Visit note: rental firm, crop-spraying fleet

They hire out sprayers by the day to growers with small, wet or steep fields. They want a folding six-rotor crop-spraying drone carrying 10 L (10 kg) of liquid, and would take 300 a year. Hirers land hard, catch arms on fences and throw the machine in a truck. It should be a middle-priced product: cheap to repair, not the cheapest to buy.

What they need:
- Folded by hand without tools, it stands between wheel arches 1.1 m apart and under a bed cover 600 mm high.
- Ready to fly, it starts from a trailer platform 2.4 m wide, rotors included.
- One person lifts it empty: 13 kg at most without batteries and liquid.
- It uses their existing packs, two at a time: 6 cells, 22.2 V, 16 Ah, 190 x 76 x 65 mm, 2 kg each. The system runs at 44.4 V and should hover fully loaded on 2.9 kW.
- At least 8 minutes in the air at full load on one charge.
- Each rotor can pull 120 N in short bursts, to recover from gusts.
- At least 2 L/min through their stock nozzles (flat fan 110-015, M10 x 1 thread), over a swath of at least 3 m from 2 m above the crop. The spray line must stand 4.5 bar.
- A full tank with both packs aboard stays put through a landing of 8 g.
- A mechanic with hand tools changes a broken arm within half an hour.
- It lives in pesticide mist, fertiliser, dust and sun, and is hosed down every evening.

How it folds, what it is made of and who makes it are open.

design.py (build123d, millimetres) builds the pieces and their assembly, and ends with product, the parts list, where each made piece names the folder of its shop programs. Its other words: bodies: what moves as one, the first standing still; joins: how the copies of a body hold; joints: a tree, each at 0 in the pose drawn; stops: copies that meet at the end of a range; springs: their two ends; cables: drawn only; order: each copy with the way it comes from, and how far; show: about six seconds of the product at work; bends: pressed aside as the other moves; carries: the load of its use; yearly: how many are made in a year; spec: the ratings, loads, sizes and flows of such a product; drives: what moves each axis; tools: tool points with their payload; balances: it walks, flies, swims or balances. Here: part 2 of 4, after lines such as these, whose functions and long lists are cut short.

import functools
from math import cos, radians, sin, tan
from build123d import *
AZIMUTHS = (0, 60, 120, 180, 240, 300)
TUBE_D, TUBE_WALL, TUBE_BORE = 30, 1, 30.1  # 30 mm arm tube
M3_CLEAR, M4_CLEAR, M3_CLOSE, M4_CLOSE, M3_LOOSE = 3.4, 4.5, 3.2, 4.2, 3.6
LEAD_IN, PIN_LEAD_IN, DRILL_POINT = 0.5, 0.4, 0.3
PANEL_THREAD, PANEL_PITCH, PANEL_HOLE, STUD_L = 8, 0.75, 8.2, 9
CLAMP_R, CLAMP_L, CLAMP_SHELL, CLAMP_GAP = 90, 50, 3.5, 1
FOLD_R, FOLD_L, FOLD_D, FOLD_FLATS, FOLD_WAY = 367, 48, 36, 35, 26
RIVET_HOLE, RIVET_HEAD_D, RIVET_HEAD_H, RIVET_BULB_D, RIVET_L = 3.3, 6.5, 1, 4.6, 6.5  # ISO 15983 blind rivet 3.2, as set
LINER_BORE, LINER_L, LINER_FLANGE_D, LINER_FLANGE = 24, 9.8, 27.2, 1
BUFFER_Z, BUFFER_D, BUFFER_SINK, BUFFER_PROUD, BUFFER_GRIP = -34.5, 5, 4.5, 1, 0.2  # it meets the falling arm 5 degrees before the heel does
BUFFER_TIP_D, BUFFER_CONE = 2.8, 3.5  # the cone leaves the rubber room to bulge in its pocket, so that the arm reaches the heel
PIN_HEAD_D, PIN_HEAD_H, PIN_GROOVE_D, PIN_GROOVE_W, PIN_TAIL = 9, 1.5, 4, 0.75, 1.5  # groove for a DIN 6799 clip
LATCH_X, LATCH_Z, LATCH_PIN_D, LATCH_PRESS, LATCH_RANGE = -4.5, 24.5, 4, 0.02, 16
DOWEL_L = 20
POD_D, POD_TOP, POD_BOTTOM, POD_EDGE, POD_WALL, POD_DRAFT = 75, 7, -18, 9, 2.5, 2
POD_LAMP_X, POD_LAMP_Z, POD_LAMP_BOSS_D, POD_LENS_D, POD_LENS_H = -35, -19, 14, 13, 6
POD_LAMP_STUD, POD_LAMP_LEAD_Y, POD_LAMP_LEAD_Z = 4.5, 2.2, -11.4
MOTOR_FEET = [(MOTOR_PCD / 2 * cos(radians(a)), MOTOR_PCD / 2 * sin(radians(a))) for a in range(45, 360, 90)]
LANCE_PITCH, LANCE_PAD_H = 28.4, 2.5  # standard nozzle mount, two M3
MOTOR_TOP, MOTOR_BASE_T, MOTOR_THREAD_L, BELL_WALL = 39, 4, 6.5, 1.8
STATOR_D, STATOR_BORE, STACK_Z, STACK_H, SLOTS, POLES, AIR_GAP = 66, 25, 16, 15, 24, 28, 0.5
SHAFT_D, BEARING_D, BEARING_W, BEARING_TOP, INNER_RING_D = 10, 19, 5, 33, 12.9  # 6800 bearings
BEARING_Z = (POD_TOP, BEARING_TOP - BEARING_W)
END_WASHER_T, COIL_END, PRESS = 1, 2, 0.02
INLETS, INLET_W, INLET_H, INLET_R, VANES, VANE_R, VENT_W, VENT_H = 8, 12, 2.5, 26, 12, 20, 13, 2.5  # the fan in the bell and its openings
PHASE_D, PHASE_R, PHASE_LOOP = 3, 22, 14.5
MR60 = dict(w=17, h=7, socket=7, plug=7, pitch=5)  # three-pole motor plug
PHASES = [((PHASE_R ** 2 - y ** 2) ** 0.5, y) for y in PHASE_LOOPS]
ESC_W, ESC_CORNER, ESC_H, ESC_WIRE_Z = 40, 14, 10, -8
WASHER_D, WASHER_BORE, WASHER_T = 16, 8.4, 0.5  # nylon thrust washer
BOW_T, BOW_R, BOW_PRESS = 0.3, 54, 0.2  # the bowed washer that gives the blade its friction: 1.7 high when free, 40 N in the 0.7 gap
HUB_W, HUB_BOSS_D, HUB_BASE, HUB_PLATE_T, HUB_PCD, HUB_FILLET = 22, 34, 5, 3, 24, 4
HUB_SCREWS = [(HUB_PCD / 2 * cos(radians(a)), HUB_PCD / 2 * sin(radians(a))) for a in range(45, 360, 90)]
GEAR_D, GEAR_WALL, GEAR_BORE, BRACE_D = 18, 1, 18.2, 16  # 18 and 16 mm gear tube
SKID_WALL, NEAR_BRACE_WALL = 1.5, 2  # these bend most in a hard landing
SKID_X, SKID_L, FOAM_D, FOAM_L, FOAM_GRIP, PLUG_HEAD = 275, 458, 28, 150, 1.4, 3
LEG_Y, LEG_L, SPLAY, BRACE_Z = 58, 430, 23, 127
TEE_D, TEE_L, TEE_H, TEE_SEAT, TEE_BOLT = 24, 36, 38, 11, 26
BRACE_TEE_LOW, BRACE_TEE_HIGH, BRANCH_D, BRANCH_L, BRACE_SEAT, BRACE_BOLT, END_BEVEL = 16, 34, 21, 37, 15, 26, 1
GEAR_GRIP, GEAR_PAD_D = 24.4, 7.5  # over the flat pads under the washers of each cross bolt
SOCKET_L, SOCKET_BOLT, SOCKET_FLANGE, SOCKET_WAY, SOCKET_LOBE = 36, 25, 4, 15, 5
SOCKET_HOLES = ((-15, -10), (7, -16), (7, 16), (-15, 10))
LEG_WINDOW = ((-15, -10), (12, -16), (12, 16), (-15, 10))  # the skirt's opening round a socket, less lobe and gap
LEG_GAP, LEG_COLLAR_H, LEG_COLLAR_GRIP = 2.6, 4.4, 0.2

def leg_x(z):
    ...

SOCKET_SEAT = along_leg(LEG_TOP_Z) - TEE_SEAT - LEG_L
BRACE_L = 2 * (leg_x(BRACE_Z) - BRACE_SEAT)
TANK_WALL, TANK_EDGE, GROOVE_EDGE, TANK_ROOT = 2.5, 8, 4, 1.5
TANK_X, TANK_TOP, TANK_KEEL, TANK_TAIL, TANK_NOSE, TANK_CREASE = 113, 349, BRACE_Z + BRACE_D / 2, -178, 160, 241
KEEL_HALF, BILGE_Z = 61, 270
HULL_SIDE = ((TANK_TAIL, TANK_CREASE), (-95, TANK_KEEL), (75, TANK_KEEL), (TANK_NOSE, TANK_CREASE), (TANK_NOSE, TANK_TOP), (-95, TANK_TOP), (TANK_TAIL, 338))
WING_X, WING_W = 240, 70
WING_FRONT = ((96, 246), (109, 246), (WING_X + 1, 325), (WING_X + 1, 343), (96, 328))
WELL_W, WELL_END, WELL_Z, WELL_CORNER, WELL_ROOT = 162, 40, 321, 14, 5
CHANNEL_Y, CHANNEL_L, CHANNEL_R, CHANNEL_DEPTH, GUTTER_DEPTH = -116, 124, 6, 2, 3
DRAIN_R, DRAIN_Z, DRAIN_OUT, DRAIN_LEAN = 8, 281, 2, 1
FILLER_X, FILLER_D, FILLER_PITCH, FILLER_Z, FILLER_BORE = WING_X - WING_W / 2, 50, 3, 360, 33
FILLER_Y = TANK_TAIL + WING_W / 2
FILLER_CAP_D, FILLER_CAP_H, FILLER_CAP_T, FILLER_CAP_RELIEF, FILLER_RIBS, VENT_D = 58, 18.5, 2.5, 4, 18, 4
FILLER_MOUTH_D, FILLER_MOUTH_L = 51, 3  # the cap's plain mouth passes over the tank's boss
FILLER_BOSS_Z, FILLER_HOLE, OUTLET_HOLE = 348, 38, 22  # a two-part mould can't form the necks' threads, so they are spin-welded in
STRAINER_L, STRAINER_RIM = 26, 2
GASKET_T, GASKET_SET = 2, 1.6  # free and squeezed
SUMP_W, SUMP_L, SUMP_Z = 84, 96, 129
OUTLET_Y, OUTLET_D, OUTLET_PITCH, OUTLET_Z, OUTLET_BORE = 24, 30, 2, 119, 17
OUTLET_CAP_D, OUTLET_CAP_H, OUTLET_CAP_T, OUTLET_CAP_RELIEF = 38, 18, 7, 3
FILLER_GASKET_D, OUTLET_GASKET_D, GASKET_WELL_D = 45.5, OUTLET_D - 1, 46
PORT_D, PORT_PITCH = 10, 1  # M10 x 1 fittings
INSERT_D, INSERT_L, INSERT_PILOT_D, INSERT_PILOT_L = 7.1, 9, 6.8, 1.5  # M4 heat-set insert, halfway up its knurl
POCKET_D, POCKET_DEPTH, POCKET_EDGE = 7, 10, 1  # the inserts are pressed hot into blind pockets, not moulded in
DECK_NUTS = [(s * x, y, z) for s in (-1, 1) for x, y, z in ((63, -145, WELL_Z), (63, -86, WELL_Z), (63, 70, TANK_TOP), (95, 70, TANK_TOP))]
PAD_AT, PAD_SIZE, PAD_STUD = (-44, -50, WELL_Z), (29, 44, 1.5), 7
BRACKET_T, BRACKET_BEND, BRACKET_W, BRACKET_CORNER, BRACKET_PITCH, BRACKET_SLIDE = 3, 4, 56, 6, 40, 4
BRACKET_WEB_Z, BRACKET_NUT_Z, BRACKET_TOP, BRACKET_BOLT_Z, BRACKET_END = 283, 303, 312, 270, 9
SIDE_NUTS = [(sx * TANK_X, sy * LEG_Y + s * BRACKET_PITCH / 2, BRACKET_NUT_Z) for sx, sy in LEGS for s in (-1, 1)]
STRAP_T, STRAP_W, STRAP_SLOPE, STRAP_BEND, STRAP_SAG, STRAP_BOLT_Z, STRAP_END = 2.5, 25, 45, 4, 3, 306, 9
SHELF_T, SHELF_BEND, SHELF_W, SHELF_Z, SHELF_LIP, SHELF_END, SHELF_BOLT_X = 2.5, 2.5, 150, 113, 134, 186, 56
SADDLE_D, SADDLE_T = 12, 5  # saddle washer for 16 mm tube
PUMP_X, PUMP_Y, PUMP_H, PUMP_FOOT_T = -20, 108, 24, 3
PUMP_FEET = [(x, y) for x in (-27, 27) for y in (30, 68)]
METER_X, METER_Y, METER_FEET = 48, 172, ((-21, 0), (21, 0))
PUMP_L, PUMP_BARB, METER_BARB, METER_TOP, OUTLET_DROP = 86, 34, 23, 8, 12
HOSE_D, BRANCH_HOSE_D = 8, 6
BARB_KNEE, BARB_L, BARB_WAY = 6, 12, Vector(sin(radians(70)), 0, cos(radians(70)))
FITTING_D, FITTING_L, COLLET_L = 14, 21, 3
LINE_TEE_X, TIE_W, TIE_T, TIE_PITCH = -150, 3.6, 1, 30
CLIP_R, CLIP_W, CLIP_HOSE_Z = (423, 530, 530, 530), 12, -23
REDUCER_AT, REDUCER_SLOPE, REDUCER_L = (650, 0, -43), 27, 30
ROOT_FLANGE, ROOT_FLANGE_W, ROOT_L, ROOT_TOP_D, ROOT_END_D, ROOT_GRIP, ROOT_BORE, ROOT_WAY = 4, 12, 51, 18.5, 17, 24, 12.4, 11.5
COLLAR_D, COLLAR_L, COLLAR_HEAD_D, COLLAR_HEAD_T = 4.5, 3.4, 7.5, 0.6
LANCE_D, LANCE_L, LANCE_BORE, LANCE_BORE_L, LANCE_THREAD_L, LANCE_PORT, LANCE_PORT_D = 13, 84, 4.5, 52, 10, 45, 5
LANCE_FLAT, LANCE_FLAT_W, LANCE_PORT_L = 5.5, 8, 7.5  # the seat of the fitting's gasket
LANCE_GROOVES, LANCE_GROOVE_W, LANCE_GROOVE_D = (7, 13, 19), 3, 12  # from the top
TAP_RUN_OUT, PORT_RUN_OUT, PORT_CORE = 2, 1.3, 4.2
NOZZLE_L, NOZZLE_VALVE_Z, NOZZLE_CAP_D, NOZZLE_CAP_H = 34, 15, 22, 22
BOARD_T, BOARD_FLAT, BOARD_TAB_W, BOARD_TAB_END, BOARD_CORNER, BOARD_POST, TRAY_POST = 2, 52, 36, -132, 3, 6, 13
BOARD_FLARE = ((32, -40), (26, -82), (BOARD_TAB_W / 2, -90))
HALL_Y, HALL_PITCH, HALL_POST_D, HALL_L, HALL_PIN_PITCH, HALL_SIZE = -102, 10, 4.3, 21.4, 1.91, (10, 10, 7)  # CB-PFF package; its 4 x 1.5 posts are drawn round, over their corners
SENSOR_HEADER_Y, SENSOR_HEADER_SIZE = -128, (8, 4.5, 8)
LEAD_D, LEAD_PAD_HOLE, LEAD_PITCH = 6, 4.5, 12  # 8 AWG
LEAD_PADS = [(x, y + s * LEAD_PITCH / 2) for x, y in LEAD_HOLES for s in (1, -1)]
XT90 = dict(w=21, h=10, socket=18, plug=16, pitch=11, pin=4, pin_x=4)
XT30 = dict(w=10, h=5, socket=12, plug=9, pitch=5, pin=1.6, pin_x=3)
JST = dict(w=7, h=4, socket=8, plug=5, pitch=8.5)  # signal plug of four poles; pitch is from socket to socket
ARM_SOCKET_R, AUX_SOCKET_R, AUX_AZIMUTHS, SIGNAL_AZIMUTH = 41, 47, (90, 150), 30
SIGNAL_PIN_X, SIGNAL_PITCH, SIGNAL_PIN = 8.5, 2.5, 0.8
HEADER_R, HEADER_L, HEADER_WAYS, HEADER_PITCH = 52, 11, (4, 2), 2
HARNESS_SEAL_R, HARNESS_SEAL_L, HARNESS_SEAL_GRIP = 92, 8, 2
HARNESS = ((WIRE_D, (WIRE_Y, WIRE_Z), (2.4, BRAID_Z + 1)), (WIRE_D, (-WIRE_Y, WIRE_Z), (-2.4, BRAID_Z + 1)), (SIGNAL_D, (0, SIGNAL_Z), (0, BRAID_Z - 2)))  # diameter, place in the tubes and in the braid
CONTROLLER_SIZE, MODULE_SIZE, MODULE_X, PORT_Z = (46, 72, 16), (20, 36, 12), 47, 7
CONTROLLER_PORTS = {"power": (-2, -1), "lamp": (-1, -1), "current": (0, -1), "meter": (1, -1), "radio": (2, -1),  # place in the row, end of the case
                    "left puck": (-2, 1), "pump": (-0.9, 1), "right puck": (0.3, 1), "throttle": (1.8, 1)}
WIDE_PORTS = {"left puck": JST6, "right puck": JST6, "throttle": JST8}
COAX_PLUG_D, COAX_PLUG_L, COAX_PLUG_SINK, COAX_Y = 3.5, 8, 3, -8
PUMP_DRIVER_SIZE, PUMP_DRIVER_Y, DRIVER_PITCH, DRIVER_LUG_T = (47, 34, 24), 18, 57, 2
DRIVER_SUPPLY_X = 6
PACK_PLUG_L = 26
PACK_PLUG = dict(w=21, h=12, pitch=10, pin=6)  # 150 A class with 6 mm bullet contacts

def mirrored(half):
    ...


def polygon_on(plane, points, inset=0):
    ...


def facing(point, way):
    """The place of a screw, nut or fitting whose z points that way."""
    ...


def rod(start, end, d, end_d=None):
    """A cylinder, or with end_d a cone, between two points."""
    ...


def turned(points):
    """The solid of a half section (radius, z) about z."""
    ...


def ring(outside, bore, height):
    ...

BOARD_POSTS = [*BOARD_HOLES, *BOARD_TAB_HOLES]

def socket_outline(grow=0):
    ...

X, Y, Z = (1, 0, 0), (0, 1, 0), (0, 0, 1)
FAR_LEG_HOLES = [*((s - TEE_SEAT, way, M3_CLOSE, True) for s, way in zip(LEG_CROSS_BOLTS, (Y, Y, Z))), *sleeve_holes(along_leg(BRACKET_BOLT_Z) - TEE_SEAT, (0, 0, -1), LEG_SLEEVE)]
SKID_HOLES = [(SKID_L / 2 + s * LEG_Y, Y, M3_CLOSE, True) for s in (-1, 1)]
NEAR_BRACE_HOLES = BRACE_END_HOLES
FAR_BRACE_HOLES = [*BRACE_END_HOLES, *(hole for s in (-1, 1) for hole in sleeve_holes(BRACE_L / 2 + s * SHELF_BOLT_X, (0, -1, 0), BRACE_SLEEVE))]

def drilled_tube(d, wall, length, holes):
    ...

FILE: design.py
def make_far_leg():
    return drilled_tube(GEAR_D, GEAR_WALL, LEG_L, FAR_LEG_HOLES)


def make_skid():
    return drilled_tube(GEAR_D, SKID_WALL, SKID_L, SKID_HOLES)


def make_near_brace():
    return drilled_tube(BRACE_D, NEAR_BRACE_WALL, BRACE_L, NEAR_BRACE_HOLES)


def make_far_brace():
    return drilled_tube(BRACE_D, GEAR_WALL, BRACE_L, FAR_BRACE_HOLES)


def make_skid_sleeve():
    return drilled_tube(FOAM_D, (FOAM_D - GEAR_D + FOAM_GRIP) / 2, FOAM_L, [])


def tube_seat(mouth, floor, d):
    """A seat for a gear tube, with its lead-in."""
    way = (Vector(floor) - Vector(mouth)).normalized()
    return rod(mouth, floor, d) + rod(mouth, Vector(mouth) + way * LEAD_IN, d + 2 * LEAD_IN, d)


def bolt_pads(middle, way):
    """The two flat seats of a cross bolt."""
    return [rod(middle, Vector(middle) + Vector(way) * s * GEAR_GRIP / 2, GEAR_PAD_D + 2, GEAR_PAD_D) for s in (1, -1)]


def skid_tee_body():
    with BuildPart() as tee:
        add(rod((0, -TEE_L / 2, 0), (0, TEE_L / 2, 0), TEE_D))
        add(rod((0, 0, 0), (0, 0, TEE_H), TEE_D - 1))
        add([*bolt_pads((0, 0, 0), X), *bolt_pads((0, 0, TEE_BOLT), Y)])
    return tee.part


def skid_tee_seats():
    return [*(tube_seat((0, s * TEE_L / 2, 0), (0, 0, 0), GEAR_BORE) for s in (1, -1)), tube_seat((0, 0, TEE_H), (0, 0, TEE_SEAT), GEAR_BORE)]


def make_skid_tee():
    """The skid runs along y, the leg stands along z."""
    with BuildPart() as tee:
        add(skid_tee_body())
        add(skid_tee_seats(), mode=Mode.SUBTRACT)
        with Locations(facing((0, 0, 0), X), facing((0, 0, TEE_BOLT), Y)):
            Hole(M3_CLOSE / 2)
    return tee.part


BRANCH_WAY = Vector(-cos(radians(SPLAY)), 0, sin(radians(SPLAY)))


def brace_clamp(side):
    """Half of the tee that joins a brace to a leg. The leg runs along z; the branch lies level once the leg is splayed."""
    leg, branch = (TEE_D - 1) / 2, BRANCH_D / 2
    with BuildPart() as half:
        add(turned([(0, -BRACE_TEE_LOW), (GEAR_D / 2, -BRACE_TEE_LOW), (leg, END_BEVEL - BRACE_TEE_LOW), (leg, BRACE_TEE_HIGH - END_BEVEL), (GEAR_D / 2, BRACE_TEE_HIGH), (0, BRACE_TEE_HIGH)]))
        add([*bolt_pads((0, 0, 0), Y), *bolt_pads(BRANCH_WAY * BRACE_BOLT, Y)])
        with Locations(facing((0, 0, 0), BRANCH_WAY)):
            add(turned([(0, 0), (branch, 0), (branch, BRANCH_L - END_BEVEL), (BRACE_D / 2, BRANCH_L), (0, BRANCH_L)]))
            add(rod((0, 0, 0), (0, 0, 2 * BRANCH_L), BRACE_D), mode=Mode.SUBTRACT)
        Hole(GEAR_D / 2)
        with Locations(facing((0, 0, 0), Y), facing(BRANCH_WAY * BRACE_BOLT, Y)):
            Hole(M3_CLOSE / 2)
        split(bisect_by=clamp_face(side))
    return half.part


def clamp_face(side):
    return Plane((0, side * CLAMP_GAP / 2, 0), z_dir=(0, side, 0))


def make_left_brace_clamp():
    return brace_clamp(1)


def make_right_brace_clamp():
    return brace_clamp(-1)


SOCKET_FACE = Plane.XY.rotated((0, SPLAY, 0))


def leg_socket_body():
    with BuildPart() as socket:
        add(rod((0, 0, -SOCKET_L), (0, 0, TEE_D / 2), TEE_D - 1, TEE_D + 0.5))
        with BuildSketch(Plane.XY.offset(-SOCKET_BOLT - GEAR_PAD_D / 2)):
            Rectangle(GEAR_GRIP - 0.1, GEAR_PAD_D)
        extrude(amount=SOCKET_L, taper=-0.6)
        split(bisect_by=SOCKET_FACE.offset(-SOCKET_FLANGE / 2), keep=Keep.BOTTOM)
        extrude(SOCKET_FACE * socket_outline(), SOCKET_FLANGE / cos(radians(SPLAY)), dir=(0, 0, -1))
    return socket.part


def leg_socket_seats():
    """The leg's seat, which ends in the drill's point, and the way through the flange."""
    point = Solid.make_cone(GEAR_BORE / 2, 0, DRILL_POINT * GEAR_BORE, Plane.XY.offset(-SOCKET_SEAT))
    return [tube_seat((0, 0, -SOCKET_L), (0, 0, -SOCKET_SEAT), GEAR_BORE) + point, rod((0, 0, -SOCKET_SEAT), (0, 0, TEE_D / 2), SOCKET_WAY, SOCKET_WAY + 1)]


def make_leg_socket():
    """The leg hangs along -z; the flange lies level once the leg is splayed."""
    with BuildPart() as socket:
        add(leg_socket_body())
        add(leg_socket_seats(), mode=Mode.SUBTRACT)
        with Locations(facing((0, 0, -SOCKET_BOLT), X)):
            Hole(M3_CLOSE / 2)
        with Locations(*[SOCKET_FACE.location * Pos(x, y) for x, y in SOCKET_HOLES]):
            Hole(M3_CLEAR / 2, SOCKET_FLANGE)
    return socket.part


def make_leg_collar():
    """It grips the rim of a leg socket's flange and fills the skirt's window round it. Its top lies on z = 0, and its hole leans with the leg."""
    with BuildSketch() as window:
        Polygon(*LEG_WINDOW, align=None)
        offset(amount=SOCKET_LOBE + LEG_GAP + LEG_COLLAR_GRIP)
    with BuildPart() as collar:
        extrude(window.sketch, LEG_COLLAR_H, dir=(0, 0, -1))
        extrude(socket_outline(-LEG_COLLAR_GRIP), 2 * LEG_COLLAR_H, dir=(sin(radians(SPLAY)), 0, -cos(radians(SPLAY))), mode=Mode.SUBTRACT)
    return collar.part


# ======== Tank
def capsule(start, end, r):
    with BuildPart() as part:
        add(rod(start, end, 2 * r))
        way = Vector(end) - Vector(start)
        with Locations(facing(start, way), facing(end, way)):
            Sphere(r)
    return part.part


def creases(part, hollow):
    """A part's sharp edges: the hollow ones, or those that stand out."""
    normals = {}
    for face in part.faces():
        for edge in face.edges():
            normals.setdefault(edge, []).append(face.normal_at(edge @ 0.5))
    sharp = {edge: n[0] - n[1] for edge, n in normals.items() if len(n) == 2 and n[0].get_angle(n[1]) > 3}
    return [edge for edge, across in sharp.items() if part.solid().is_inside(edge @ 0.5 + across.normalized() * 0.3) == hollow]


def tank_wings(inset):
    with BuildPart() as wings:
        for side in (1, -1):
            extrude(polygon_on(Plane.XZ, [(side * x, z) for x, z in WING_FRONT[::side]], inset), -TANK_TAIL, both=True)
        with BuildSketch():
            with Locations((0, FILLER_Y)):
                SlotOverall(2 * (WING_X - inset), WING_W - 2 * inset)
        extrude(amount=FILLER_Z, mode=Mode.INTERSECT)
    return wings.part


def tank_well(inset, top):
    """The battery well in the tank's top, open toward the tail."""
    with BuildPart() as well:
        with BuildSketch(Plane.XY.offset(WELL_Z - inset)):
            with Locations((0, WELL_END + inset)):
                RectangleRounded(WELL_W + 2 * inset, 250, WELL_CORNER + inset, align=(Align.CENTER, Align.MAX))
        extrude(amount=top - WELL_Z + inset)
        fillet(well.faces().sort_by(Axis.Z)[0].edges(), WELL_ROOT + inset)
    return well.part


def tank_grooves(inset):
    """The channel across the well's floor, the gutter from it to the tail, and the drain down the tail."""
    z, gutter_z = (WELL_Z + CHANNEL_R - depth for depth in (CHANNEL_DEPTH, GUTTER_DEPTH))
    return [capsule((-CHANNEL_L / 2, CHANNEL_Y, z), (CHANNEL_L / 2, CHANNEL_Y, z), CHANNEL_R + inset),
            capsule((0, CHANNEL_Y, gutter_z), (0, TANK_TAIL - 2 * CHANNEL_R, gutter_z), CHANNEL_R + inset),
            capsule((0, TANK_TAIL + DRAIN_LEAN, TANK_TOP), (0, TANK_TAIL - DRAIN_OUT, DRAIN_Z), DRAIN_R + inset)]


def hull_front(inset):
    """The hull seen from the tail: upright sides that round in toward the keel."""
    with BuildSketch(Plane.XZ) as section:
        with BuildLine():
            Polyline((-TANK_X, BILGE_Z), (-TANK_X, TANK_TOP), (TANK_X, TANK_TOP), (TANK_X, BILGE_Z))
            Line((-KEEL_HALF, TANK_KEEL), (KEEL_HALF, TANK_KEEL))
            for s in (-1, 1):
                TangentArc((s * TANK_X, BILGE_Z), (s * KEEL_HALF, TANK_KEEL), tangent=(0, -1))
        make_face()
        if inset:
            offset(amount=-inset, kind=Kind.INTERSECTION)
    return section.sketch


def tank_sump(inset):
    with BuildPart() as sump:
        with Locations((0, 0, SUMP_Z + inset)):
            Box(SUMP_W - 2 * inset, SUMP_L - 2 * inset, SUMP_W / 2, align=(Align.CENTER, Align.CENTER, Align.MIN))
        fillet(sump.edges(), TANK_EDGE - inset)
    return sump.part


@functools.cache
def tank_body(inset=0):
    """The tank as a solid: its outside, or with inset its inside."""
    with BuildPart() as body:
        extrude(hull_front(inset), WING_X, both=True)
        extrude(polygon_on(Plane.YZ, HULL_SIDE, inset), WING_X, both=True, mode=Mode.INTERSECT)
        add(tank_wings(inset))
        add(tank_well(inset, FILLER_Z), mode=Mode.SUBTRACT)
        fillet(creases(body.part, False), TANK_EDGE - inset)
        add(tank_grooves(inset), mode=Mode.SUBTRACT)
        add(tank_sump(inset))
        add([rod((s * FILLER_X, FILLER_Y, WING_FRONT[2][1]), (s * FILLER_X, FILLER_Y, FILLER_BOSS_Z - inset), FILLER_D - 2 * inset) for s in (1, -1)])
        fillet(creases(body.part, False), GROOVE_EDGE - inset)
        fillet(creases(body.part, True), TANK_ROOT + inset)
    return body.part


TANK_NUTS = [*((p, Z) for p in (*DECK_NUTS, PAD_AT)), *((p, (p[0] / TANK_X, 0, 0)) for p in SIDE_NUTS)]
FILLERS = [(s * FILLER_X, FILLER_Y) for s in (-1, 1)]
TANK_MOUTHS = [*(((x, y, FILLER_BOSS_Z), Z, FILLER_HOLE) for x, y in FILLERS), ((0, OUTLET_Y, SUMP_Z), (0, 0, -1), OUTLET_HOLE)]


def insert_pocket(grow=0):
    """The blind pocket of an insert under its face, or with grow the boss that the wall forms round it."""
    with BuildPart() as pocket:
        Cylinder(POCKET_D / 2 + grow, POCKET_DEPTH + grow, align=(Align.CENTER, Align.CENTER, Align.MAX))
        fillet(pocket.edges().sort_by(Axis.Z)[0], POCKET_EDGE + grow)
    return pocket.part


def make_tank():
    """The wall is whole behind every insert: only the three mouths are cut."""
    inserts = [facing(point, way) for point, way in TANK_NUTS]
    with BuildPart() as tank:
        add(tank_body())
        add(tank_body(TANK_WALL), mode=Mode.SUBTRACT)
        with Locations(*inserts):
            add(insert_pocket(TANK_WALL))
            add(insert_pocket(), mode=Mode.SUBTRACT)
        for point, way, d in TANK_MOUTHS:
            with Locations(facing(point, way)):
                Hole(d / 2, 2 * TANK_WALL)
    return tank.part


FILLER_CAP_DEPTH = FILLER_CAP_H - FILLER_CAP_T
FILLER_CAP_LEDGE = FILLER_CAP_DEPTH - 1.5


def make_filler_cap():
    r = FILLER_CAP_D / 2 - 1
    with BuildPart() as cap:
        add(turned([(0, 0), (r, 0), (r - 0.5, FILLER_CAP_H), (0, FILLER_CAP_H)]))
        fillet(cap.faces().sort_by(Axis.Z)[-1].edges(), 2)
        with PolarLocations(r - 0.5, FILLER_RIBS):
            add(rod((0, 0, 0), (0, 0, FILLER_CAP_H - 3), 3, 2.2))
        for d, depth in ((FILLER_MOUTH_D, FILLER_MOUTH_L), (FILLER_D, FILLER_CAP_LEDGE), (GASKET_WELL_D, FILLER_CAP_DEPTH)):
            add(rod((0, 0, 0), (0, 0, depth), d), mode=Mode.SUBTRACT)
        Hole(VENT_D / 2)
    return cap.part


def make_breather():
    """It lets air in as the tank empties, and no liquid out."""
    r, under = VENT_D / 2, -FILLER_CAP_T
    return turned([(0.75, 0.6), (r + 1.5, 0.6), (r + 1.5, 0), (r + 0.2, 0), (r + 0.2, under), (r + 0.6, under), (r - 0.3, under - 2), (1.2, under - 6), (0.75, under - 6)])


def make_filler_gasket():
    return ring(FILLER_GASKET_D, FILLER_BORE, GASKET_T)


def make_outlet_gasket():
    return ring(OUTLET_GASKET_D, OUTLET_BORE, GASKET_T)


def make_outlet_cap():
    """Its port lies on its axis and takes a swivel elbow, so the hose may point any way once the cap is tight."""
    with BuildPart() as cap:
        Cylinder(OUTLET_CAP_D / 2, OUTLET_CAP_H, align=(Align.CENTER, Align.CENTER, Align.MIN))
        chamfer(cap.edges().filter_by(GeomType.CIRCLE), LEAD_IN)
        with Locations((0, 0, OUTLET_CAP_H)):
            CounterBoreHole(PORT_D / 2, OUTLET_D / 2, OUTLET_CAP_H - OUTLET_CAP_T)
    return cap.part


def bent_strip(path, radii, thickness, plane):
    """The section of a bent sheet: path is its middle line, radii are the inside radii of its bends."""
    with BuildSketch(plane) as section:
        with BuildLine() as middle:
            Polyline(*path)
            for corner, radius in zip(path[1:-1], radii):
                fillet(middle.vertices().sort_by_distance(corner)[0], radius + thickness / 2)
        trace(line_width=thickness)
    return section.sketch


def beside_leg(z, inward, down=0):
    """A point in the xz plane: from the leg's axis at height z, so far square to it and so far down along it."""
    a = radians(SPLAY)
    return leg_x(z) - inward * cos(a) + down * sin(a), z - inward * sin(a) - down * cos(a)


BRACKET_X = TANK_X + BRACKET_T / 2
BRACKET_OFF = (GEAR_D + BRACKET_T) / 2
BRACKET_PATH = [(BRACKET_X, BRACKET_TOP), (BRACKET_X, BRACKET_WEB_Z), beside_leg(BRACKET_WEB_Z + BRACKET_OFF * sin(radians(SPLAY)), BRACKET_OFF),
                beside_leg(BRACKET_BOLT_Z, BRACKET_OFF, BRACKET_END)]


def across_leg(z, out=0):
    """A place on the leg at height z in the xz plane, its z square to the leg and outward."""
    x, height = beside_leg(z, -out)
    return facing((x, 0, height), (cos(radians(SPLAY)), 0, sin(radians(SPLAY))))


def make_tank_bracket():
    with BuildPart() as bracket:
        extrude(bent_strip(BRACKET_PATH, (BRACKET_BEND, BRACKET_BEND), BRACKET_T, Plane.XZ), BRACKET_W / 2, both=True)
        corners = [(x, s * BRACKET_W / 2, z) for x, z in (BRACKET_PATH[0], BRACKET_PATH[-1]) for s in (-1, 1)]
        fillet([min(bracket.edges(), key=lambda edge: (edge.center() - Vector(corner)).length) for corner in corners], BRACKET_CORNER)
        with BuildSketch(Plane.YZ.offset(BRACKET_X)):
            with Locations((0, BRACKET_NUT_Z)):
                with GridLocations(BRACKET_PITCH, 0, 2, 1):
                    SlotCenterToCenter(BRACKET_SLIDE, M4_CLEAR, rotation=90)
        extrude(amount=BRACKET_T, both=True, mode=Mode.SUBTRACT)
        with BuildSketch(Plane(across_leg(BRACKET_BOLT_Z).position, x_dir=Y, z_dir=across_leg(BRACKET_BOLT_Z).z_axis.direction)):
            SlotCenterToCenter(BRACKET_SLIDE, M4_CLEAR, rotation=90)
        extrude(amount=-GEAR_D, mode=Mode.SUBTRACT)
    return bracket.part


STRAP_OFF, STRAP_Z = (GEAR_D + STRAP_T) / 2, TANK_TOP + STRAP_T / 2
STRAP_X = TANK_X - TANK_EDGE + (TANK_EDGE + STRAP_T / 2) * tan(radians(STRAP_SLOPE / 2))
STRAP_RUN = (leg_x(STRAP_Z) - STRAP_OFF / cos(radians(SPLAY)) - STRAP_X) / (1 - tan(radians(STRAP_SLOPE)) * tan(radians(SPLAY)))
STRAP_PATH = mirrored([beside_leg(STRAP_BOLT_Z, STRAP_OFF, STRAP_END), (STRAP_X + STRAP_RUN, STRAP_Z - STRAP_RUN * tan(radians(STRAP_SLOPE))), (STRAP_X, STRAP_Z),
                       (WELL_W / 2, STRAP_Z), (0, STRAP_Z - STRAP_SAG)])


def make_pack_strap():
    """It lies shortened over the empty well, and is let out to pass over two packs of 190 x 76 x 65."""
    side = (STRAP_BEND, TANK_EDGE, WELL_W)
    with BuildPart() as strap:
        extrude(bent_strip(STRAP_PATH, (*side, WELL_W, *side[::-1]), STRAP_T, Plane.XZ), STRAP_W / 2, both=True)
        with Locations(across_leg(STRAP_BOLT_Z), Rot(0, 0, 180) * across_leg(STRAP_BOLT_Z)):
            Hole(M4_CLEAR / 2, GEAR_D)
    return strap.part


SHELF_Y = LEG_Y + BRACE_D / 2 + SADDLE_T + SHELF_T / 2
SHELF_PATH = [(SHELF_Y, SHELF_LIP), (SHELF_Y, SHELF_Z - SHELF_T / 2), (SHELF_END, SHELF_Z - SHELF_T / 2)]
SHELF_HOLES = [*((PUMP_X + x, PUMP_Y + y) for x, y in PUMP_FEET), *((METER_X + x, METER_Y + y) for x, y in METER_FEET)]
SHELF_CORNER = 10


def make_pump_shelf():
    with BuildPart() as shelf:
        extrude(bent_strip(SHELF_PATH, (SHELF_BEND,), SHELF_T, Plane.YZ), SHELF_W / 2, both=True)
        fillet(shelf.edges().filter_by(Axis.Z).group_by(Axis.Y)[-1], SHELF_CORNER)
        with Locations(*[(x, y, SHELF_Z) for x, y in SHELF_HOLES], *[facing((s * SHELF_BOLT_X, SHELF_Y + SHELF_T, BRACE_Z), Y) for s in (-1, 1)]):
            Hole(M3_CLEAR / 2, 2 * SHELF_T)
    return shelf.part


# ======== Lance
def make_lance_root():
    """It hangs from z = 0 and yields when the lance strikes something."""
    with BuildPart() as root:
        with BuildSketch():
            SlotCenterToCenter(LANCE_PITCH, ROOT_FLANGE_W, rotation=90)
            Circle(ROOT_TOP_D / 2 + 2)
        extrude(amount=-ROOT_FLANGE, taper=3)
        add(rod((0, 0, -ROOT_FLANGE), (0, 0, -ROOT_L), ROOT_TOP_D, ROOT_END_D))
        add([rod((0, 0, -ROOT_L), (0, 0, ROOT_GRIP - ROOT_L), ROOT_BORE), rod((0, 0, ROOT_GRIP - ROOT_L), (0, 0, 0), ROOT_WAY - 1, ROOT_WAY)], mode=Mode.SUBTRACT)
        with GridLocations(0, LANCE_PITCH, 1, 2):
            Hole(COLLAR_D / 2)
    return root.part


def make_lance_tube():
    with BuildPart() as tube:
        Cylinder(LANCE_D / 2, LANCE_L, align=(Align.CENTER, Align.CENTER, Align.MIN))
        chamfer(tube.edges().filter_by(GeomType.CIRCLE).sort_by(Axis.Z)[-1], LEAD_IN)
        with Locations(facing((0, 0, 0), (0, 0, -1))):
            Hole(LANCE_BORE / 2, LANCE_BORE_L)
            CounterBoreHole((PORT_D - PORT_PITCH) / 2, PORT_D / 2, LANCE_THREAD_L, LANCE_THREAD_L + TAP_RUN_OUT)
        with Locations(*[(0, 0, LANCE_L - z) for z in LANCE_GROOVES]):
            add(ring(LANCE_D + 1, LANCE_GROOVE_D, LANCE_GROOVE_W), mode=Mode.SUBTRACT)
        with Locations((-LANCE_FLAT, 0, LANCE_PORT)):
            Box(LANCE_D, LANCE_D, LANCE_FLAT_W, align=(Align.MAX, Align.CENTER, Align.CENTER), mode=Mode.SUBTRACT)
        with Locations(facing((-LANCE_FLAT, 0, LANCE_PORT), (-1, 0, 0))):
            CounterBoreHole(PORT_CORE / 2, LANCE_PORT_D / 2, LANCE_PORT_L, LANCE_PORT_L + PORT_RUN_OUT)
    return tube.part


def make_lance_collar():
    """It carries the screw's load past the soft root."""
    bore, top = M3_CLOSE / 2, COLLAR_HEAD_T
    return turned([(bore, -COLLAR_L), (COLLAR_D / 2, -COLLAR_L), (COLLAR_D / 2, 0), (COLLAR_HEAD_D / 2, 0), (COLLAR_HEAD_D / 2, top), (bore, top)])


# ======== Distribution board
def socket_pins(azimuth, radius, kind):
    """The two power pins of a socket that faces outward: plus, then minus."""
    return [tuple(Vector(radius + kind["pin_x"], s * kind["pitch"] / 2).rotate(Axis.Z, azimuth))[:2] for s in (1, -1)]


def signal_pins(azimuth):
    return [tuple(Vector(ARM_SOCKET_R + SIGNAL_PIN_X, s * SIGNAL_PITCH / 2).rotate(Axis.Z, azimuth))[:2] for s in (1, -1)]


def board_outline():
    with BuildSketch() as outline:
        RegularPolygon(BOARD_FLAT, 6, major_radius=False, rotation=30)
        Polygon(*mirrored([(BOARD_TAB_W / 2, BOARD_TAB_END), *BOARD_FLARE[::-1]]), align=None)
        fillet(outline.vertices(), BOARD_CORNER)
    return outline.sketch


HEADER_PINS = [tuple(Vector(HEADER_R + (j - 0.5) * HEADER_PITCH, (i - 1.5) * HEADER_PITCH).rotate(Axis.Z, SIGNAL_AZIMUTH))[:2] for i in range(HEADER_WAYS[0]) for j in range(HEADER_WAYS[1])]
HALL_POSTS = [(s * HALL_PITCH / 2, HALL_Y) for s in (-1, 1)]
HALL_PINS, SENSOR_PINS = ([(i * pitch, y) for i in (-1, 0, 1)] for pitch, y in ((HALL_PIN_PITCH, HALL_Y - HALL_L), (HEADER_PITCH, SENSOR_HEADER_Y)))
PIN_PLAY = 0.2


def make_power_board():
    holes = ((BOARD_POSTS, M3_CLOSE), (LEAD_PADS, LEAD_PAD_HOLE), ([p for a in AZIMUTHS for p in socket_pins(a, ARM_SOCKET_R, XT90)], XT90["pin"] + PIN_PLAY),
             ([p for a in AUX_AZIMUTHS for p in socket_pins(a, AUX_SOCKET_R, XT30)], XT30["pin"] + PIN_PLAY),
             (HALL_POSTS, HALL_POST_D + PIN_PLAY), ([*HEADER_PINS, *HALL_PINS, *SENSOR_PINS, *(p for a in AZIMUTHS for p in signal_pins(a))], SIGNAL_PIN + PIN_PLAY))
    with BuildPart() as board:
        extrude(board_outline(), BOARD_T)
        for points, d in holes:
            with Locations(*points):
                Hole(d / 2)
    return board.part


# ======== Bought parts
BUTTON_HEADS = {3: (5.7, 1.65, 2), 4: (7.6, 2.2, 2.5)}  # ISO 7380: across, high, key
CAP_HEADS = {3: (5.5, 3, 2.5), 4: (7, 4, 3), 5: (8.5, 5, 4)}  # ISO 4762
LOCK_NUTS = {3: (5.5, 2.4, 4), 4: (7, 3.2, 5)}  # ISO 10511: across flats, hexagon, overall
PANEL_NUT = (13, 4)  # ISO 4035


def screw(head, d, length, key):
    top = head[-1][1]
    with BuildPart() as part:
        add(turned([(0, -length), (0.38 * d, -length), (d / 2, 0.12 * d - length), (d / 2, 0), *head, (0, top)]))
        with BuildSketch(Plane.XY.offset(top)):
            RegularPolygon(key / 2, 6, major_radius=False)
        extrude(amount=-0.55 * top, mode=Mode.SUBTRACT)
    return part.part


@functools.cache
def button_screw(d, length):
    across, high, key = BUTTON_HEADS[d]
    return screw([(across / 2, 0), (across / 2, 0.15 * high), (0.42 * across, 0.6 * high), (0.23 * across, high)], d, length, key)


@functools.cache
def cap_screw(d, length):
    across, high, key = CAP_HEADS[d]
    return screw([(across / 2, 0), (across / 2, 0.9 * high), (0.45 * across, high)], d, length, key)


def nut(d, flats, hexagon, overall=0):
    with BuildPart() as part:
        with BuildSketch():
            RegularPolygon(flats / 2, 6, major_radius=False)
        extrude(amount=hexagon)
        if overall:
            add(rod((0, 0, hexagon), (0, 0, overall), 0.94 * flats, 0.8 * flats))
        Hole(d / 2)
    return part.part


@functools.cache
def lock_nut(d):
    return nut(d, *LOCK_NUTS[d])


def make_e_clip():
    with BuildPart() as clip:
        with BuildSketch():
            Circle(4.5)
            Circle(PIN_GROOVE_D / 2, mode=Mode.SUBTRACT)
            Polygon((1.1, -1.67), (5, -3), (5, 3), (1.1, 1.67), align=None, mode=Mode.SUBTRACT)
        extrude(amount=0.7)
    return clip.part


def make_spring_washer():
    """Its crown lies on the bush in the blade's root, and its two raised edges on the hub plate."""
    with BuildPart() as washer:
        with BuildSketch(Plane.XZ):
            with Locations((0, BOW_R)):
                Circle(BOW_R)
                Circle(BOW_R - BOW_T, mode=Mode.SUBTRACT)
        extrude(amount=WASHER_D, both=True)
        add(ring(WASHER_D, WASHER_BORE, WASHER_D).moved(Pos(0, 0, -1)), mode=Mode.INTERSECT)
    return washer.part


def make_saddle_washer():
    """Its cove lies on the brace, which runs along x; its flat face keeps the pump shelf from rocking on the round tube."""
    with BuildPart() as washer:
        Cylinder(SADDLE_D / 2, BRACE_D / 2 + SADDLE_T, align=(Align.CENTER, Align.CENTER, Align.MIN))
        add(rod((-SADDLE_D, 0, 0), (SADDLE_D, 0, 0), BRACE_D), mode=Mode.SUBTRACT)
        Hole(M3_CLEAR / 2)
    return washer.part


def make_dowel():
    with BuildPart() as pin:
        Cylinder(LATCH_PIN_D / 2, DOWEL_L, align=(Align.CENTER, Align.CENTER, Align.MIN))
        chamfer(pin.edges().filter_by(GeomType.CIRCLE), LATCH_PIN_D / 10)
    return pin.part

def make_fold_rivet():
    """As set: its shank fills the hole and has bulged behind the tube's wall."""
    r, bulb, core = RIVET_HOLE / 2, RIVET_BULB_D / 2, 0.9
    behind = ((TUBE_D / 2 - TUBE_WALL) ** 2 - bulb ** 2) ** 0.5 - FOLD_FLATS / 2
    return turned([(0, -RIVET_L), (r, -RIVET_L), (bulb, behind - 1), (bulb, behind), (r, behind), (r, 0), (RIVET_HEAD_D / 2, 0), (RIVET_HEAD_D / 2, RIVET_HEAD_H / 4),
                   (r, RIVET_HEAD_H), (core, RIVET_HEAD_H), (core, 0), (0, 0)])


def make_fold_liner():
    """It keeps the wires off the fold's edges. Its flange lies on the floor of the tube's seat, its rounded lip at the butt face."""
    with BuildPart() as liner:
        add(ring(FOLD_WAY + PRESS, LINER_BORE, LINER_L).moved(Pos(0, 0, -LINER_L)))
        add(ring(LINER_FLANGE_D, LINER_BORE, LINER_FLANGE))
        fillet(liner.edges().filter_by(GeomType.CIRCLE).group_by(SortBy.RADIUS)[0], 0.8)
    return liner.part


def make_heel_buffer():
    shank_r = (BUFFER_D + BUFFER_GRIP) / 2
    with BuildPart() as buffer:
        with BuildSketch(Plane.XZ):
            Polygon((0, -BUFFER_SINK), (shank_r, -BUFFER_SINK), (shank_r, BUFFER_PROUD - BUFFER_CONE), (BUFFER_TIP_D / 2, BUFFER_PROUD), (0, BUFFER_PROUD), align=None)
        revolve(axis=Axis.Z)
    return buffer.part


def make_harness_seal():
    """It grips the arm's three wires in the root of the tube, so that folding draws on their slack and not on their plug."""
    with BuildPart() as seal:
        with BuildSketch(Plane.YZ):
            Circle((TUBE_D + HARNESS_SEAL_GRIP) / 2 - TUBE_WALL)
            for d, place, _ in HARNESS:
                with Locations(place):
                    Circle(d / 2, mode=Mode.SUBTRACT)
        extrude(amount=HARNESS_SEAL_L)
        chamfer(seal.faces().sort_by(Axis.X)[-1].outer_wire().edges(), HARNESS_SEAL_GRIP * 0.75)
    return seal.part


def make_pod_lamp():
    with BuildPart() as lamp:
        Cylinder(POD_LENS_D / 2, POD_LENS_H, align=(Align.CENTER, Align.CENTER, Align.MIN))
        fillet(lamp.edges().sort_by(Axis.Z)[-1], POD_LENS_H - 1)
        add(rod((0, 0, -POD_LAMP_STUD), (0, 0, 0), PANEL_THREAD))
    return lamp.part


def make_motor_base():
    with BuildPart() as base:
        add(rod((0, 0, POD_TOP), (0, 0, POD_TOP + MOTOR_BASE_T), POD_D - 0.5))
        add(rod((0, 0, POD_TOP), (0, 0, BEARING_TOP), STATOR_BORE))
        add(rod((0, 0, POD_TOP), (0, 0, STACK_Z), STATOR_BORE + 4))
        add([rod((x, y, POD_TOP), (x, y, POD_TOP + MOTOR_THREAD_L), 7) for x, y in MOTOR_FEET])
        Hole(BEARING_D / 2 - 1)
        add([rod((0, 0, z), (0, 0, z + BEARING_W), BEARING_D - PRESS / 2) for z in BEARING_Z], mode=Mode.SUBTRACT)
        with Locations(*MOTOR_FEET, *PHASES):
            Hole(4 / 2)
        with Locations((0, 0, POD_TOP + MOTOR_BASE_T)):
            with PolarLocations(INLET_R, INLETS, 180 / INLETS):
                Box(POD_D / 2, INLET_W, INLET_H, align=(Align.MIN, Align.CENTER, Align.MAX), mode=Mode.SUBTRACT)
    return base.part


def make_motor_stator():
    r = STATOR_D / 2
    with BuildPart() as stator:
        with BuildSketch(Plane.XY.offset(STACK_Z)):
            Circle(r)
            Circle(r - 1.5, mode=Mode.SUBTRACT)
            with PolarLocations(r, SLOTS, 180 / SLOTS):
                Rectangle(4, 1.8, mode=Mode.SUBTRACT)
            with PolarLocations(r - 9, SLOTS):
                Rectangle(16, 2.6)
            Circle(r / 2 + 1)
            Circle((STATOR_BORE - PRESS) / 2, mode=Mode.SUBTRACT)
        extrude(amount=STACK_H)
        with BuildSketch(Plane.XY.offset(STACK_Z - COIL_END)):
            with PolarLocations(0, SLOTS):
                Polygon((r / 2 + 2, -2), (r - 2.5, -3.4), (r - 2.5, 3.4), (r / 2 + 2, 2), align=None)
        extrude(amount=STACK_H + 2 * COIL_END)
    return stator.part


def make_motor_rotor():
    """The vanes under its roof draw air in at the base's rim and through the winding, and throw it out by the slots between them."""
    r, rim, roof, hub, seat = POD_D / 2, POD_TOP + MOTOR_BASE_T + 0.5, MOTOR_TOP - 3, HUB_BOSS_D / 2, SHAFT_D / 2 + PRESS / 4
    with BuildPart() as rotor:
        add(turned([(0, POD_TOP), (seat, POD_TOP), (seat, BEARING_TOP), (INNER_RING_D / 2, BEARING_TOP), (INNER_RING_D / 2, BEARING_TOP + 0.5), (hub - 1, BEARING_TOP + 0.5),
                    (hub + 1, roof), (r - BELL_WALL, roof - 1), (r - BELL_WALL, rim), (r, rim), (r, roof), (r - 2, MOTOR_TOP - 1.2), (hub, MOTOR_TOP), (SHAFT_D / 2 - 0.02, MOTOR_TOP),
                    (SHAFT_D / 2 - 0.02, MOTOR_TOP + 2.5), (SHAFT_D / 2 - LEAD_IN, MOTOR_TOP + 3), (0, MOTOR_TOP + 3)]))
        with BuildSketch(Plane.XY.offset(STACK_Z)):
            with PolarLocations(STATOR_D / 2 + AIR_GAP, POLES):
                Rectangle(3, 6, align=(Align.MIN, Align.CENTER))
        extrude(amount=STACK_H)
        with Locations((0, 0, roof)):
            with PolarLocations(VANE_R, VANES):
                Box(r - 1 - VANE_R, 1.2, VENT_H, align=(Align.MIN, Align.CENTER, Align.MAX))
        with Locations((0, 0, roof - 1.2)):
            with PolarLocations(r, VANES, 180 / VANES):
                Box(4 * BELL_WALL, VENT_W, VENT_H, align=(Align.CENTER, Align.CENTER, Align.MAX), mode=Mode.SUBTRACT)
        with Locations(*[(x, y, MOTOR_TOP) for x, y in HUB_SCREWS]):
            Hole(3 / 2, 6)
        add(rod((0, 0, POD_TOP), (0, 0, POD_TOP + 11), 4), mode=Mode.SUBTRACT)
    return rotor.part


def port(kind, mouth, way):
    """The place of a socket whose mouth is at this point and faces that way, and of the plug in it."""
    return Plane(Vector(mouth) - Vector(way) * kind["socket"], x_dir=way, z_dir=Z).location


def socket_room(kind):
    return keyed_nose(kind, 0.6 * kind["socket"], kind["socket"])


PHASE_PORT = port(MR60, (MR60["plug"], -PHASE_LOOP, ESC_H + MR60["h"] / 2), (-1, 0, 0))


def make_speed_controller():
    with BuildPart() as esc:
        add(block((ESC_W, ESC_W, ESC_H), ESC_CORNER))
        with Locations(PHASE_PORT):
            Box(MR60["socket"], MR60["w"], MR60["h"], align=(Align.MIN, Align.CENTER, Align.CENTER))
            add(socket_room(MR60), mode=Mode.SUBTRACT)
    return esc.part


def make_nozzle_body():
    z = -NOZZLE_VALVE_Z
    with BuildPart() as nozzle:
        add(turned([(0, 8), (PORT_D / 2, 8), (PORT_D / 2, 0), (7, 0), (7, -5), (6, -6), (6, -NOZZLE_L - 6), (0, -NOZZLE_L - 6)]))
        add([rod((0, 0, z), (11, 0, z), 11), rod((11, 0, z), (22, 0, z), 24), rod((22, 0, z), (33, 0, z), 13, 11)])
        with Locations(facing((11, 0, z), X)):
            with PolarLocations(12, 8):
                Box(2, 2.5, 11, align=(Align.CENTER, Align.CENTER, Align.MIN))
        Hole(2)
    return nozzle.part


def make_nozzle_cap():
    r = NOZZLE_CAP_D / 2
    with BuildPart() as cap:
        add(turned([(6, 0), (r - 2, 0), (r - 1, -2), (r - 1, -11), (6.5, -15), (5, -NOZZLE_CAP_H + 2), (3, -NOZZLE_CAP_H), (0.6, -NOZZLE_CAP_H), (2, -6), (6, -6)]))
        with Locations((0, 0, -6.5)):
            with PolarLocations(r - 1, 6):
                Box(2, 3, 9)
    return cap.part


def make_lance_barb():
    """Its thread points to -z, and its barb, under the union nut, up toward +x."""
    knee = Vector(0, 0, BARB_KNEE)
    with BuildPart() as barb:
        add([rod((0, 0, -3.5), (0, 0, 0), LANCE_PORT_D), rod((0, 0, 0), (0, 0, BARB_KNEE + 3), 7)])
        add([rod(knee, knee + BARB_WAY * BARB_L, 5), rod(knee + BARB_WAY * BARB_L / 2, knee + BARB_WAY * BARB_L, 8.5)])
        add([rod((0, 0, -3.5), knee + Vector(0, 0, 1), 3), rod(knee, knee + BARB_WAY * BARB_L, 2.8)], mode=Mode.SUBTRACT)
    return barb.part


def fitting(ways, length=FITTING_L, d=FITTING_D):
    """A push-in fitting with a collet at each of its ports."""
    with BuildPart() as part:
        Box(d - 2, d - 2, d - 2)
        for way in ways:
            with Locations(facing((0, 0, 0), way)):
                add(turned([(0, 0), (d / 2 - 1.5, 0), (d / 2 - 1.5, 7), (d / 2, 8), (d / 2, length), (d / 2 - 2, length), (d / 2 - 2, length + COLLET_L - 1), (d / 2 - 0.5, length + COLLET_L - 1),
                            (d / 2 - 0.5, length + COLLET_L), (0, length + COLLET_L)]))
        add([rod(Vector(way) * -2, Vector(way) * (length + COLLET_L), 5 - 0.1 * k) for k, way in enumerate(ways)], mode=Mode.SUBTRACT)
    return part.part


def make_reducer():
    h = REDUCER_L / 2
    return turned([(2, -h), (6, -h), (6, 1 - h), (4.5, 1 - h), (4.5, 2.5 - h), (6, 2.5 - h), (6, -2), (4.5, -1), (4.5, 1), (5.2, 2), (5.2, h - 2.5), (3.8, h - 2.5), (3.8, h - 1), (5.2, h - 1), (5.2, h), (2, h)])


def make_outlet_fitting():
    """Its thread points to +z; under the hexagon the elbow swivels, and its port points to +x."""
    with BuildPart() as elbow:
        with Locations((0, 0, -OUTLET_DROP)):
            add(fitting([X]))
        add(rod((0, 0, -OUTLET_DROP), (0, 0, OUTLET_CAP_T), PORT_D))
        with BuildSketch():
            RegularPolygon(FITTING_D / 2, 6, major_radius=False)
        extrude(amount=-4)
        add([rod((0, 0, -OUTLET_DROP - 1), (0, 0, OUTLET_CAP_T), 5.5), rod((0, 0, -OUTLET_DROP), (FITTING_L, 0, -OUTLET_DROP), 5)], mode=Mode.SUBTRACT)
    return elbow.part


def make_hose_clip():
    with BuildPart() as clip:
        with BuildSketch(Plane.YZ):
            Circle(TUBE_D / 2 + 1)
            with Locations((0, CLIP_HOSE_Z)):
                Circle(HOSE_D / 2 + 1.2)
                Rectangle(5, -CLIP_HOSE_Z, align=(Align.CENTER, Align.MIN))
                Circle(HOSE_D / 2 + 0.2, mode=Mode.SUBTRACT)
            Circle(TUBE_D / 2, mode=Mode.SUBTRACT)
        extrude(amount=CLIP_W / 2, both=True)
    return clip.part


def cable_tie(tube_d, held_d):
    """It lies round a tube along x and what it holds above that."""
    with BuildPart() as tie:
        for grow, mode in ((TIE_T, Mode.ADD), (0, Mode.SUBTRACT)):
            rise, big, small = (tube_d + held_d) / 2, tube_d / 2 + grow, held_d / 2 + grow
            lean = (big - small) / rise
            with BuildSketch(Plane.YZ):
                Circle(big)
                with Locations((0, rise)):
                    Circle(small)
                Polygon(*mirrored([(r * (1 - lean ** 2) ** 0.5, z + r * lean) for r, z in ((big, 0), (small, rise))]), align=None)
            extrude(amount=TIE_W / 2, both=True, mode=mode)
        with Locations((0, tube_d / 2, tube_d / 4)):
            Box(TIE_W + 2, 4, 5, align=(Align.CENTER, Align.MIN, Align.CENTER))
    return tie.part


def pump_armature(play=0):
    with BuildPart() as part:
        add([rod((0, 16 - play, 0), (0, PUMP_L + 1, 0), 4 + 0.1 * play), rod((0, 46 - play, 0), (0, 74 + play, 0), 26 + 2 * play)])
        add(rod((0, 19 - play, 0 if play else 1.5), (0, 27 + play, 0 if play else 1.5), 14 + 6 * play))
    return part.part


def make_pump():
    """Its ports lie along x through the origin, its motor along y."""
    with BuildPart() as pump:
        with BuildSketch(Plane.XZ.offset(10)):
            RectangleRounded(40, 42, 10)
        extrude(amount=-46)
        add([rod((0, 36, 0), (0, PUMP_L, 0), 38), rod((-PUMP_BARB, 0, 0), (PUMP_BARB, 0, 0), FITTING_D)])
        add([rod((x, -12, z), (x, -10, z), 5.5) for x, z in ((0, 17), (-16, 4), (16, 4), (-14, -15), (14, -15))])
        add([rod((x, -10, -8), (x, -10, 10), 9) for x in (-7, 7)])
        with Locations((0, (PUMP_FEET[0][1] + PUMP_FEET[1][1]) / 2, -PUMP_H)):
            Box(64, 48, PUMP_FOOT_T, align=(Align.CENTER, Align.CENTER, Align.MIN))
            Box(20, 48, 8, align=(Align.CENTER, Align.CENTER, Align.MIN))
        with Locations(*PUMP_FEET):
            Hole(M3_CLEAR / 2)
        add([rod((x, 70, 0), (x, PUMP_L, 0), 4) for x in (-9, 9)], mode=Mode.SUBTRACT)
        add([pump_armature(1), rod((-PUMP_BARB, 0, 0), (PUMP_BARB, 0, 0), 5)], mode=Mode.SUBTRACT)
    return pump.part


def make_flow_meter():
    """Its ports lie along y."""
    with BuildPart() as meter:
        with BuildSketch(Plane.XY.offset(-PUMP_H)):
            SlotCenterToCenter(2 * METER_FEET[1][0], 10)
        extrude(amount=PUMP_FOOT_T)
        add([rod((0, 0, -PUMP_H), (0, 0, METER_TOP), 28), rod((0, -METER_BARB, 0), (0, METER_BARB, 0), FITTING_D)])
        with Locations(*METER_FEET):
            Hole(M3_CLEAR / 2)
        add(rod((0, -METER_BARB, 0), (0, METER_BARB, 0), 5), mode=Mode.SUBTRACT)
    return meter.part


FILLER_NECK_L, OUTLET_NECK_L = FILLER_Z - FILLER_BOSS_Z, SUMP_Z - OUTLET_Z


def weld_neck(d, length, pilot, bore):
    """A threaded neck that stands on the tank's wall, its pilot in the hole."""
    return turned([(bore / 2, -TANK_WALL), (pilot / 2, -TANK_WALL), (pilot / 2, 0), (d / 2, 0), (d / 2, length - 1), (d / 2 - 1, length), (bore / 2, length)])


def make_filler_neck():
    return weld_neck(FILLER_D, FILLER_NECK_L, FILLER_HOLE, FILLER_BORE) - rod((0, 0, FILLER_NECK_L - STRAINER_RIM), (0, 0, FILLER_NECK_L), FILLER_HOLE)


def make_strainer():
    """The basket that carries the mesh; it hangs by its rim, on which the cap's gasket presses."""
    r, rim = FILLER_BORE / 2 - 0.25, FILLER_HOLE / 2 - 0.25
    with BuildPart() as basket:
        add(turned([(0, -STRAINER_L), (r - 2, -STRAINER_L), (r, 0), (rim, 0), (rim, STRAINER_RIM), (r - 1, STRAINER_RIM), (r - 3, 1 - STRAINER_L), (0, 1 - STRAINER_L)]))
        with Locations((0, 0, 2 - STRAINER_L)):
            with PolarLocations(r - 2, 6):
                Box(6, 10, STRAINER_L - 5, align=(Align.CENTER, Align.CENTER, Align.MIN), mode=Mode.SUBTRACT)
    return basket.part


def make_tank_insert():
    with BuildPart() as insert:
        Cylinder(INSERT_PILOT_D / 2, INSERT_L, align=(Align.CENTER, Align.CENTER, Align.MAX))
        Cylinder(INSERT_D / 2, INSERT_L - INSERT_PILOT_L, align=(Align.CENTER, Align.CENTER, Align.MAX))
        Hole(4 / 2)
    return insert.part


def make_skid_plug():
    bore = GEAR_D / 2 - SKID_WALL
    return turned([(bore - 2, -14), *(p for z in (-14, -10, -6) for p in ((bore - 0.5, z), (bore + 0.4, z + 4))), (bore, -2), (bore, 0), (FOAM_D / 2 - 0.5, 0), (FOAM_D / 2 - 0.5, PLUG_HEAD - 1), (FOAM_D / 2 - 2, PLUG_HEAD), (0, PLUG_HEAD), (0, 0), (bore - 2, 0)])


def block(size, corner):
    """A case standing on z = 0."""
    with BuildPart() as part:
        with BuildSketch():
            RectangleRounded(size[0], size[1], corner)
        extrude(amount=size[2])
    return part.part


CONTROLLER_SOCKETS = {use: port(JST, (n * JST["pitch"], end * CONTROLLER_SIZE[1] / 2, PORT_Z), (0, end, 0)) for use, (n, end) in CONTROLLER_PORTS.items()}


def make_flight_controller():
    """Its sockets are in its two ends, where the open bay leaves room for plugs and fingers."""
    with BuildPart() as controller:
        add(block(CONTROLLER_SIZE, 2))
        chamfer(controller.faces().sort_by(Axis.Z)[-1].edges(), 1)
        for use, place in CONTROLLER_SOCKETS.items():
            with Locations(place):
                add(socket_room(WIDE_PORTS.get(use, JST)), mode=Mode.SUBTRACT)
    return controller.part


COAX_PORT = facing((MODULE_SIZE[0] / 2, COAX_Y, PORT_Z), X)


def make_receiver():
    with BuildPart() as receiver:
        add(block(MODULE_SIZE, 2))
        with Locations(COAX_PORT):
            Hole(COAX_PLUG_D / 2, COAX_PLUG_SINK)
    return receiver.part


def make_pack_pad():
    with BuildPart() as pad:
        add(block(PAD_SIZE, 2))
        add(rod((0, 0, -PAD_STUD), (0, 0, 0), 4))
    return pad.part


DRIVER_SOCKETS = [port(XT30, (DRIVER_SUPPLY_X, PUMP_DRIVER_SIZE[1] / 2, PUMP_DRIVER_SIZE[2] / 2), Y), port(XT30, (PUMP_DRIVER_SIZE[0] / 2, 0, PUMP_DRIVER_SIZE[2] / 2), X)]  # supply, pump
DRIVER_SIGNAL_SOCKET = port(JST, (-JST["pitch"], PUMP_DRIVER_SIZE[1] / 2, PUMP_DRIVER_SIZE[2] / 2), Y)


def make_pump_driver():
    with BuildPart() as driver:
        add(block(PUMP_DRIVER_SIZE, 2))
        with BuildSketch():
            SlotOverall(DRIVER_PITCH + 7, 10)
            with GridLocations(DRIVER_PITCH, 0, 2, 1):
                Circle(M3_CLEAR / 2, mode=Mode.SUBTRACT)
        extrude(amount=DRIVER_LUG_T)
        add([*(place * socket_room(XT30) for place in DRIVER_SOCKETS), DRIVER_SIGNAL_SOCKET * socket_room(JST)], mode=Mode.SUBTRACT)
    return driver.part


def keyed_nose(kind, start, end, grip=0):
    """The tongue of an XT plug: one side is bevelled, so that it goes in one way only."""
    w, h = kind["w"] / 2 - 1 + grip, kind["h"] / 2 - 1 + grip
    with BuildPart() as nose:
        extrude(polygon_on(Plane.YZ.offset(start), [(-w, -h / 3), (-w + h / 2, -h), (w, -h), (w, h), (-w + h / 2, h), (-w, h / 3)]), end - start, dir=X)
    return nose.part


def board_socket(kind, signal=False):
    with BuildPart() as socket:
        Box(kind["socket"], kind["w"], kind["h"], align=(Align.MIN, Align.CENTER, Align.CENTER))
        add(socket_room(kind), mode=Mode.SUBTRACT)
        pins = [(kind["pin_x"], s * kind["pitch"] / 2, kind["pin"]) for s in (-1, 1)] + [(SIGNAL_PIN_X, s * SIGNAL_PITCH / 2, SIGNAL_PIN) for s in (-1, 1) if signal]
        add([rod((x, y, -kind["h"] / 2 - BOARD_T - 1), (x, y, -kind["h"] / 2), d) for x, y, d in pins])
    return socket.part


def lead_plug(kind):
    with BuildPart() as plug:
        with Locations((kind["socket"], 0, 0)):
            Box(kind["plug"], kind["w"], kind["h"], align=(Align.MIN, Align.CENTER, Align.CENTER))
        chamfer(plug.edges().filter_by(Axis.X), kind["h"] / 8)
        add(keyed_nose(kind, 0.6 * kind["socket"], kind["socket"], PRESS))
    return plug.part


def make_pack_plug():
    with BuildPart() as plug:
        Box(PACK_PLUG_L, PACK_PLUG["w"], PACK_PLUG["h"])
        chamfer(plug.edges().filter_by(Axis.X).group_by(Axis.Y)[0], 2.5)
        add(keyed_nose(PACK_PLUG, PACK_PLUG_L / 2 - 10, PACK_PLUG_L / 2), mode=Mode.SUBTRACT)
        with GridLocations(0, PACK_PLUG["pitch"], 1, 2):
            add(rod((0, 0, 0), (PACK_PLUG_L / 2 - 1, 0, 0), PACK_PLUG["pin"]))
        with Locations((-4, 0, 0)):
            with GridLocations(3, 0, 3, 1):
                with Locations((0, 0, PACK_PLUG["h"] / 2), (0, 0, -PACK_PLUG["h"] / 2)):
                    Box(1.2, 12, 1, mode=Mode.SUBTRACT)
    return plug.part


def make_signal_header():
    with BuildPart() as header:
        with Locations((-3, 0, 0)):
            Box(HEADER_L + 3, 10, 5.5, align=(Align.MIN, Align.CENTER, Align.MIN))
        with GridLocations(HEADER_PITCH, HEADER_PITCH, *HEADER_WAYS[::-1]):
            Cylinder(SIGNAL_PIN / 2, BOARD_T + 1, align=(Align.CENTER, Align.CENTER, Align.MAX))
    return header.part


def make_current_sensor():
    """The pack current runs through its two posts, which are the ends of one copper loop."""
    low, top = -BOARD_T - 1, HALL_SIZE[2] / 2
    with BuildPart() as sensor:
        with Locations((0, HALL_Y - HALL_L / 2)):
            add(block(HALL_SIZE, 0.5))
        for points, d in ((HALL_POSTS, HALL_POST_D), (HALL_PINS, SIGNAL_PIN)):
            for x, y in points:
                add([rod((x, y, low), (x, y, top + d / 2 + 0.2), d), rod((x, y, top), (x / 2, HALL_Y - HALL_L / 2, top), 0.9 * d)])
    return sensor.part


def make_sensor_header():
    with BuildPart() as header:
        with Locations((0, SENSOR_HEADER_Y)):
            add(block(SENSOR_HEADER_SIZE, 0.5))
        with Locations(*SENSOR_PINS):
            Cylinder(SIGNAL_PIN / 2, BOARD_T + 1, align=(Align.CENTER, Align.CENTER, Align.MAX))
    return header.part
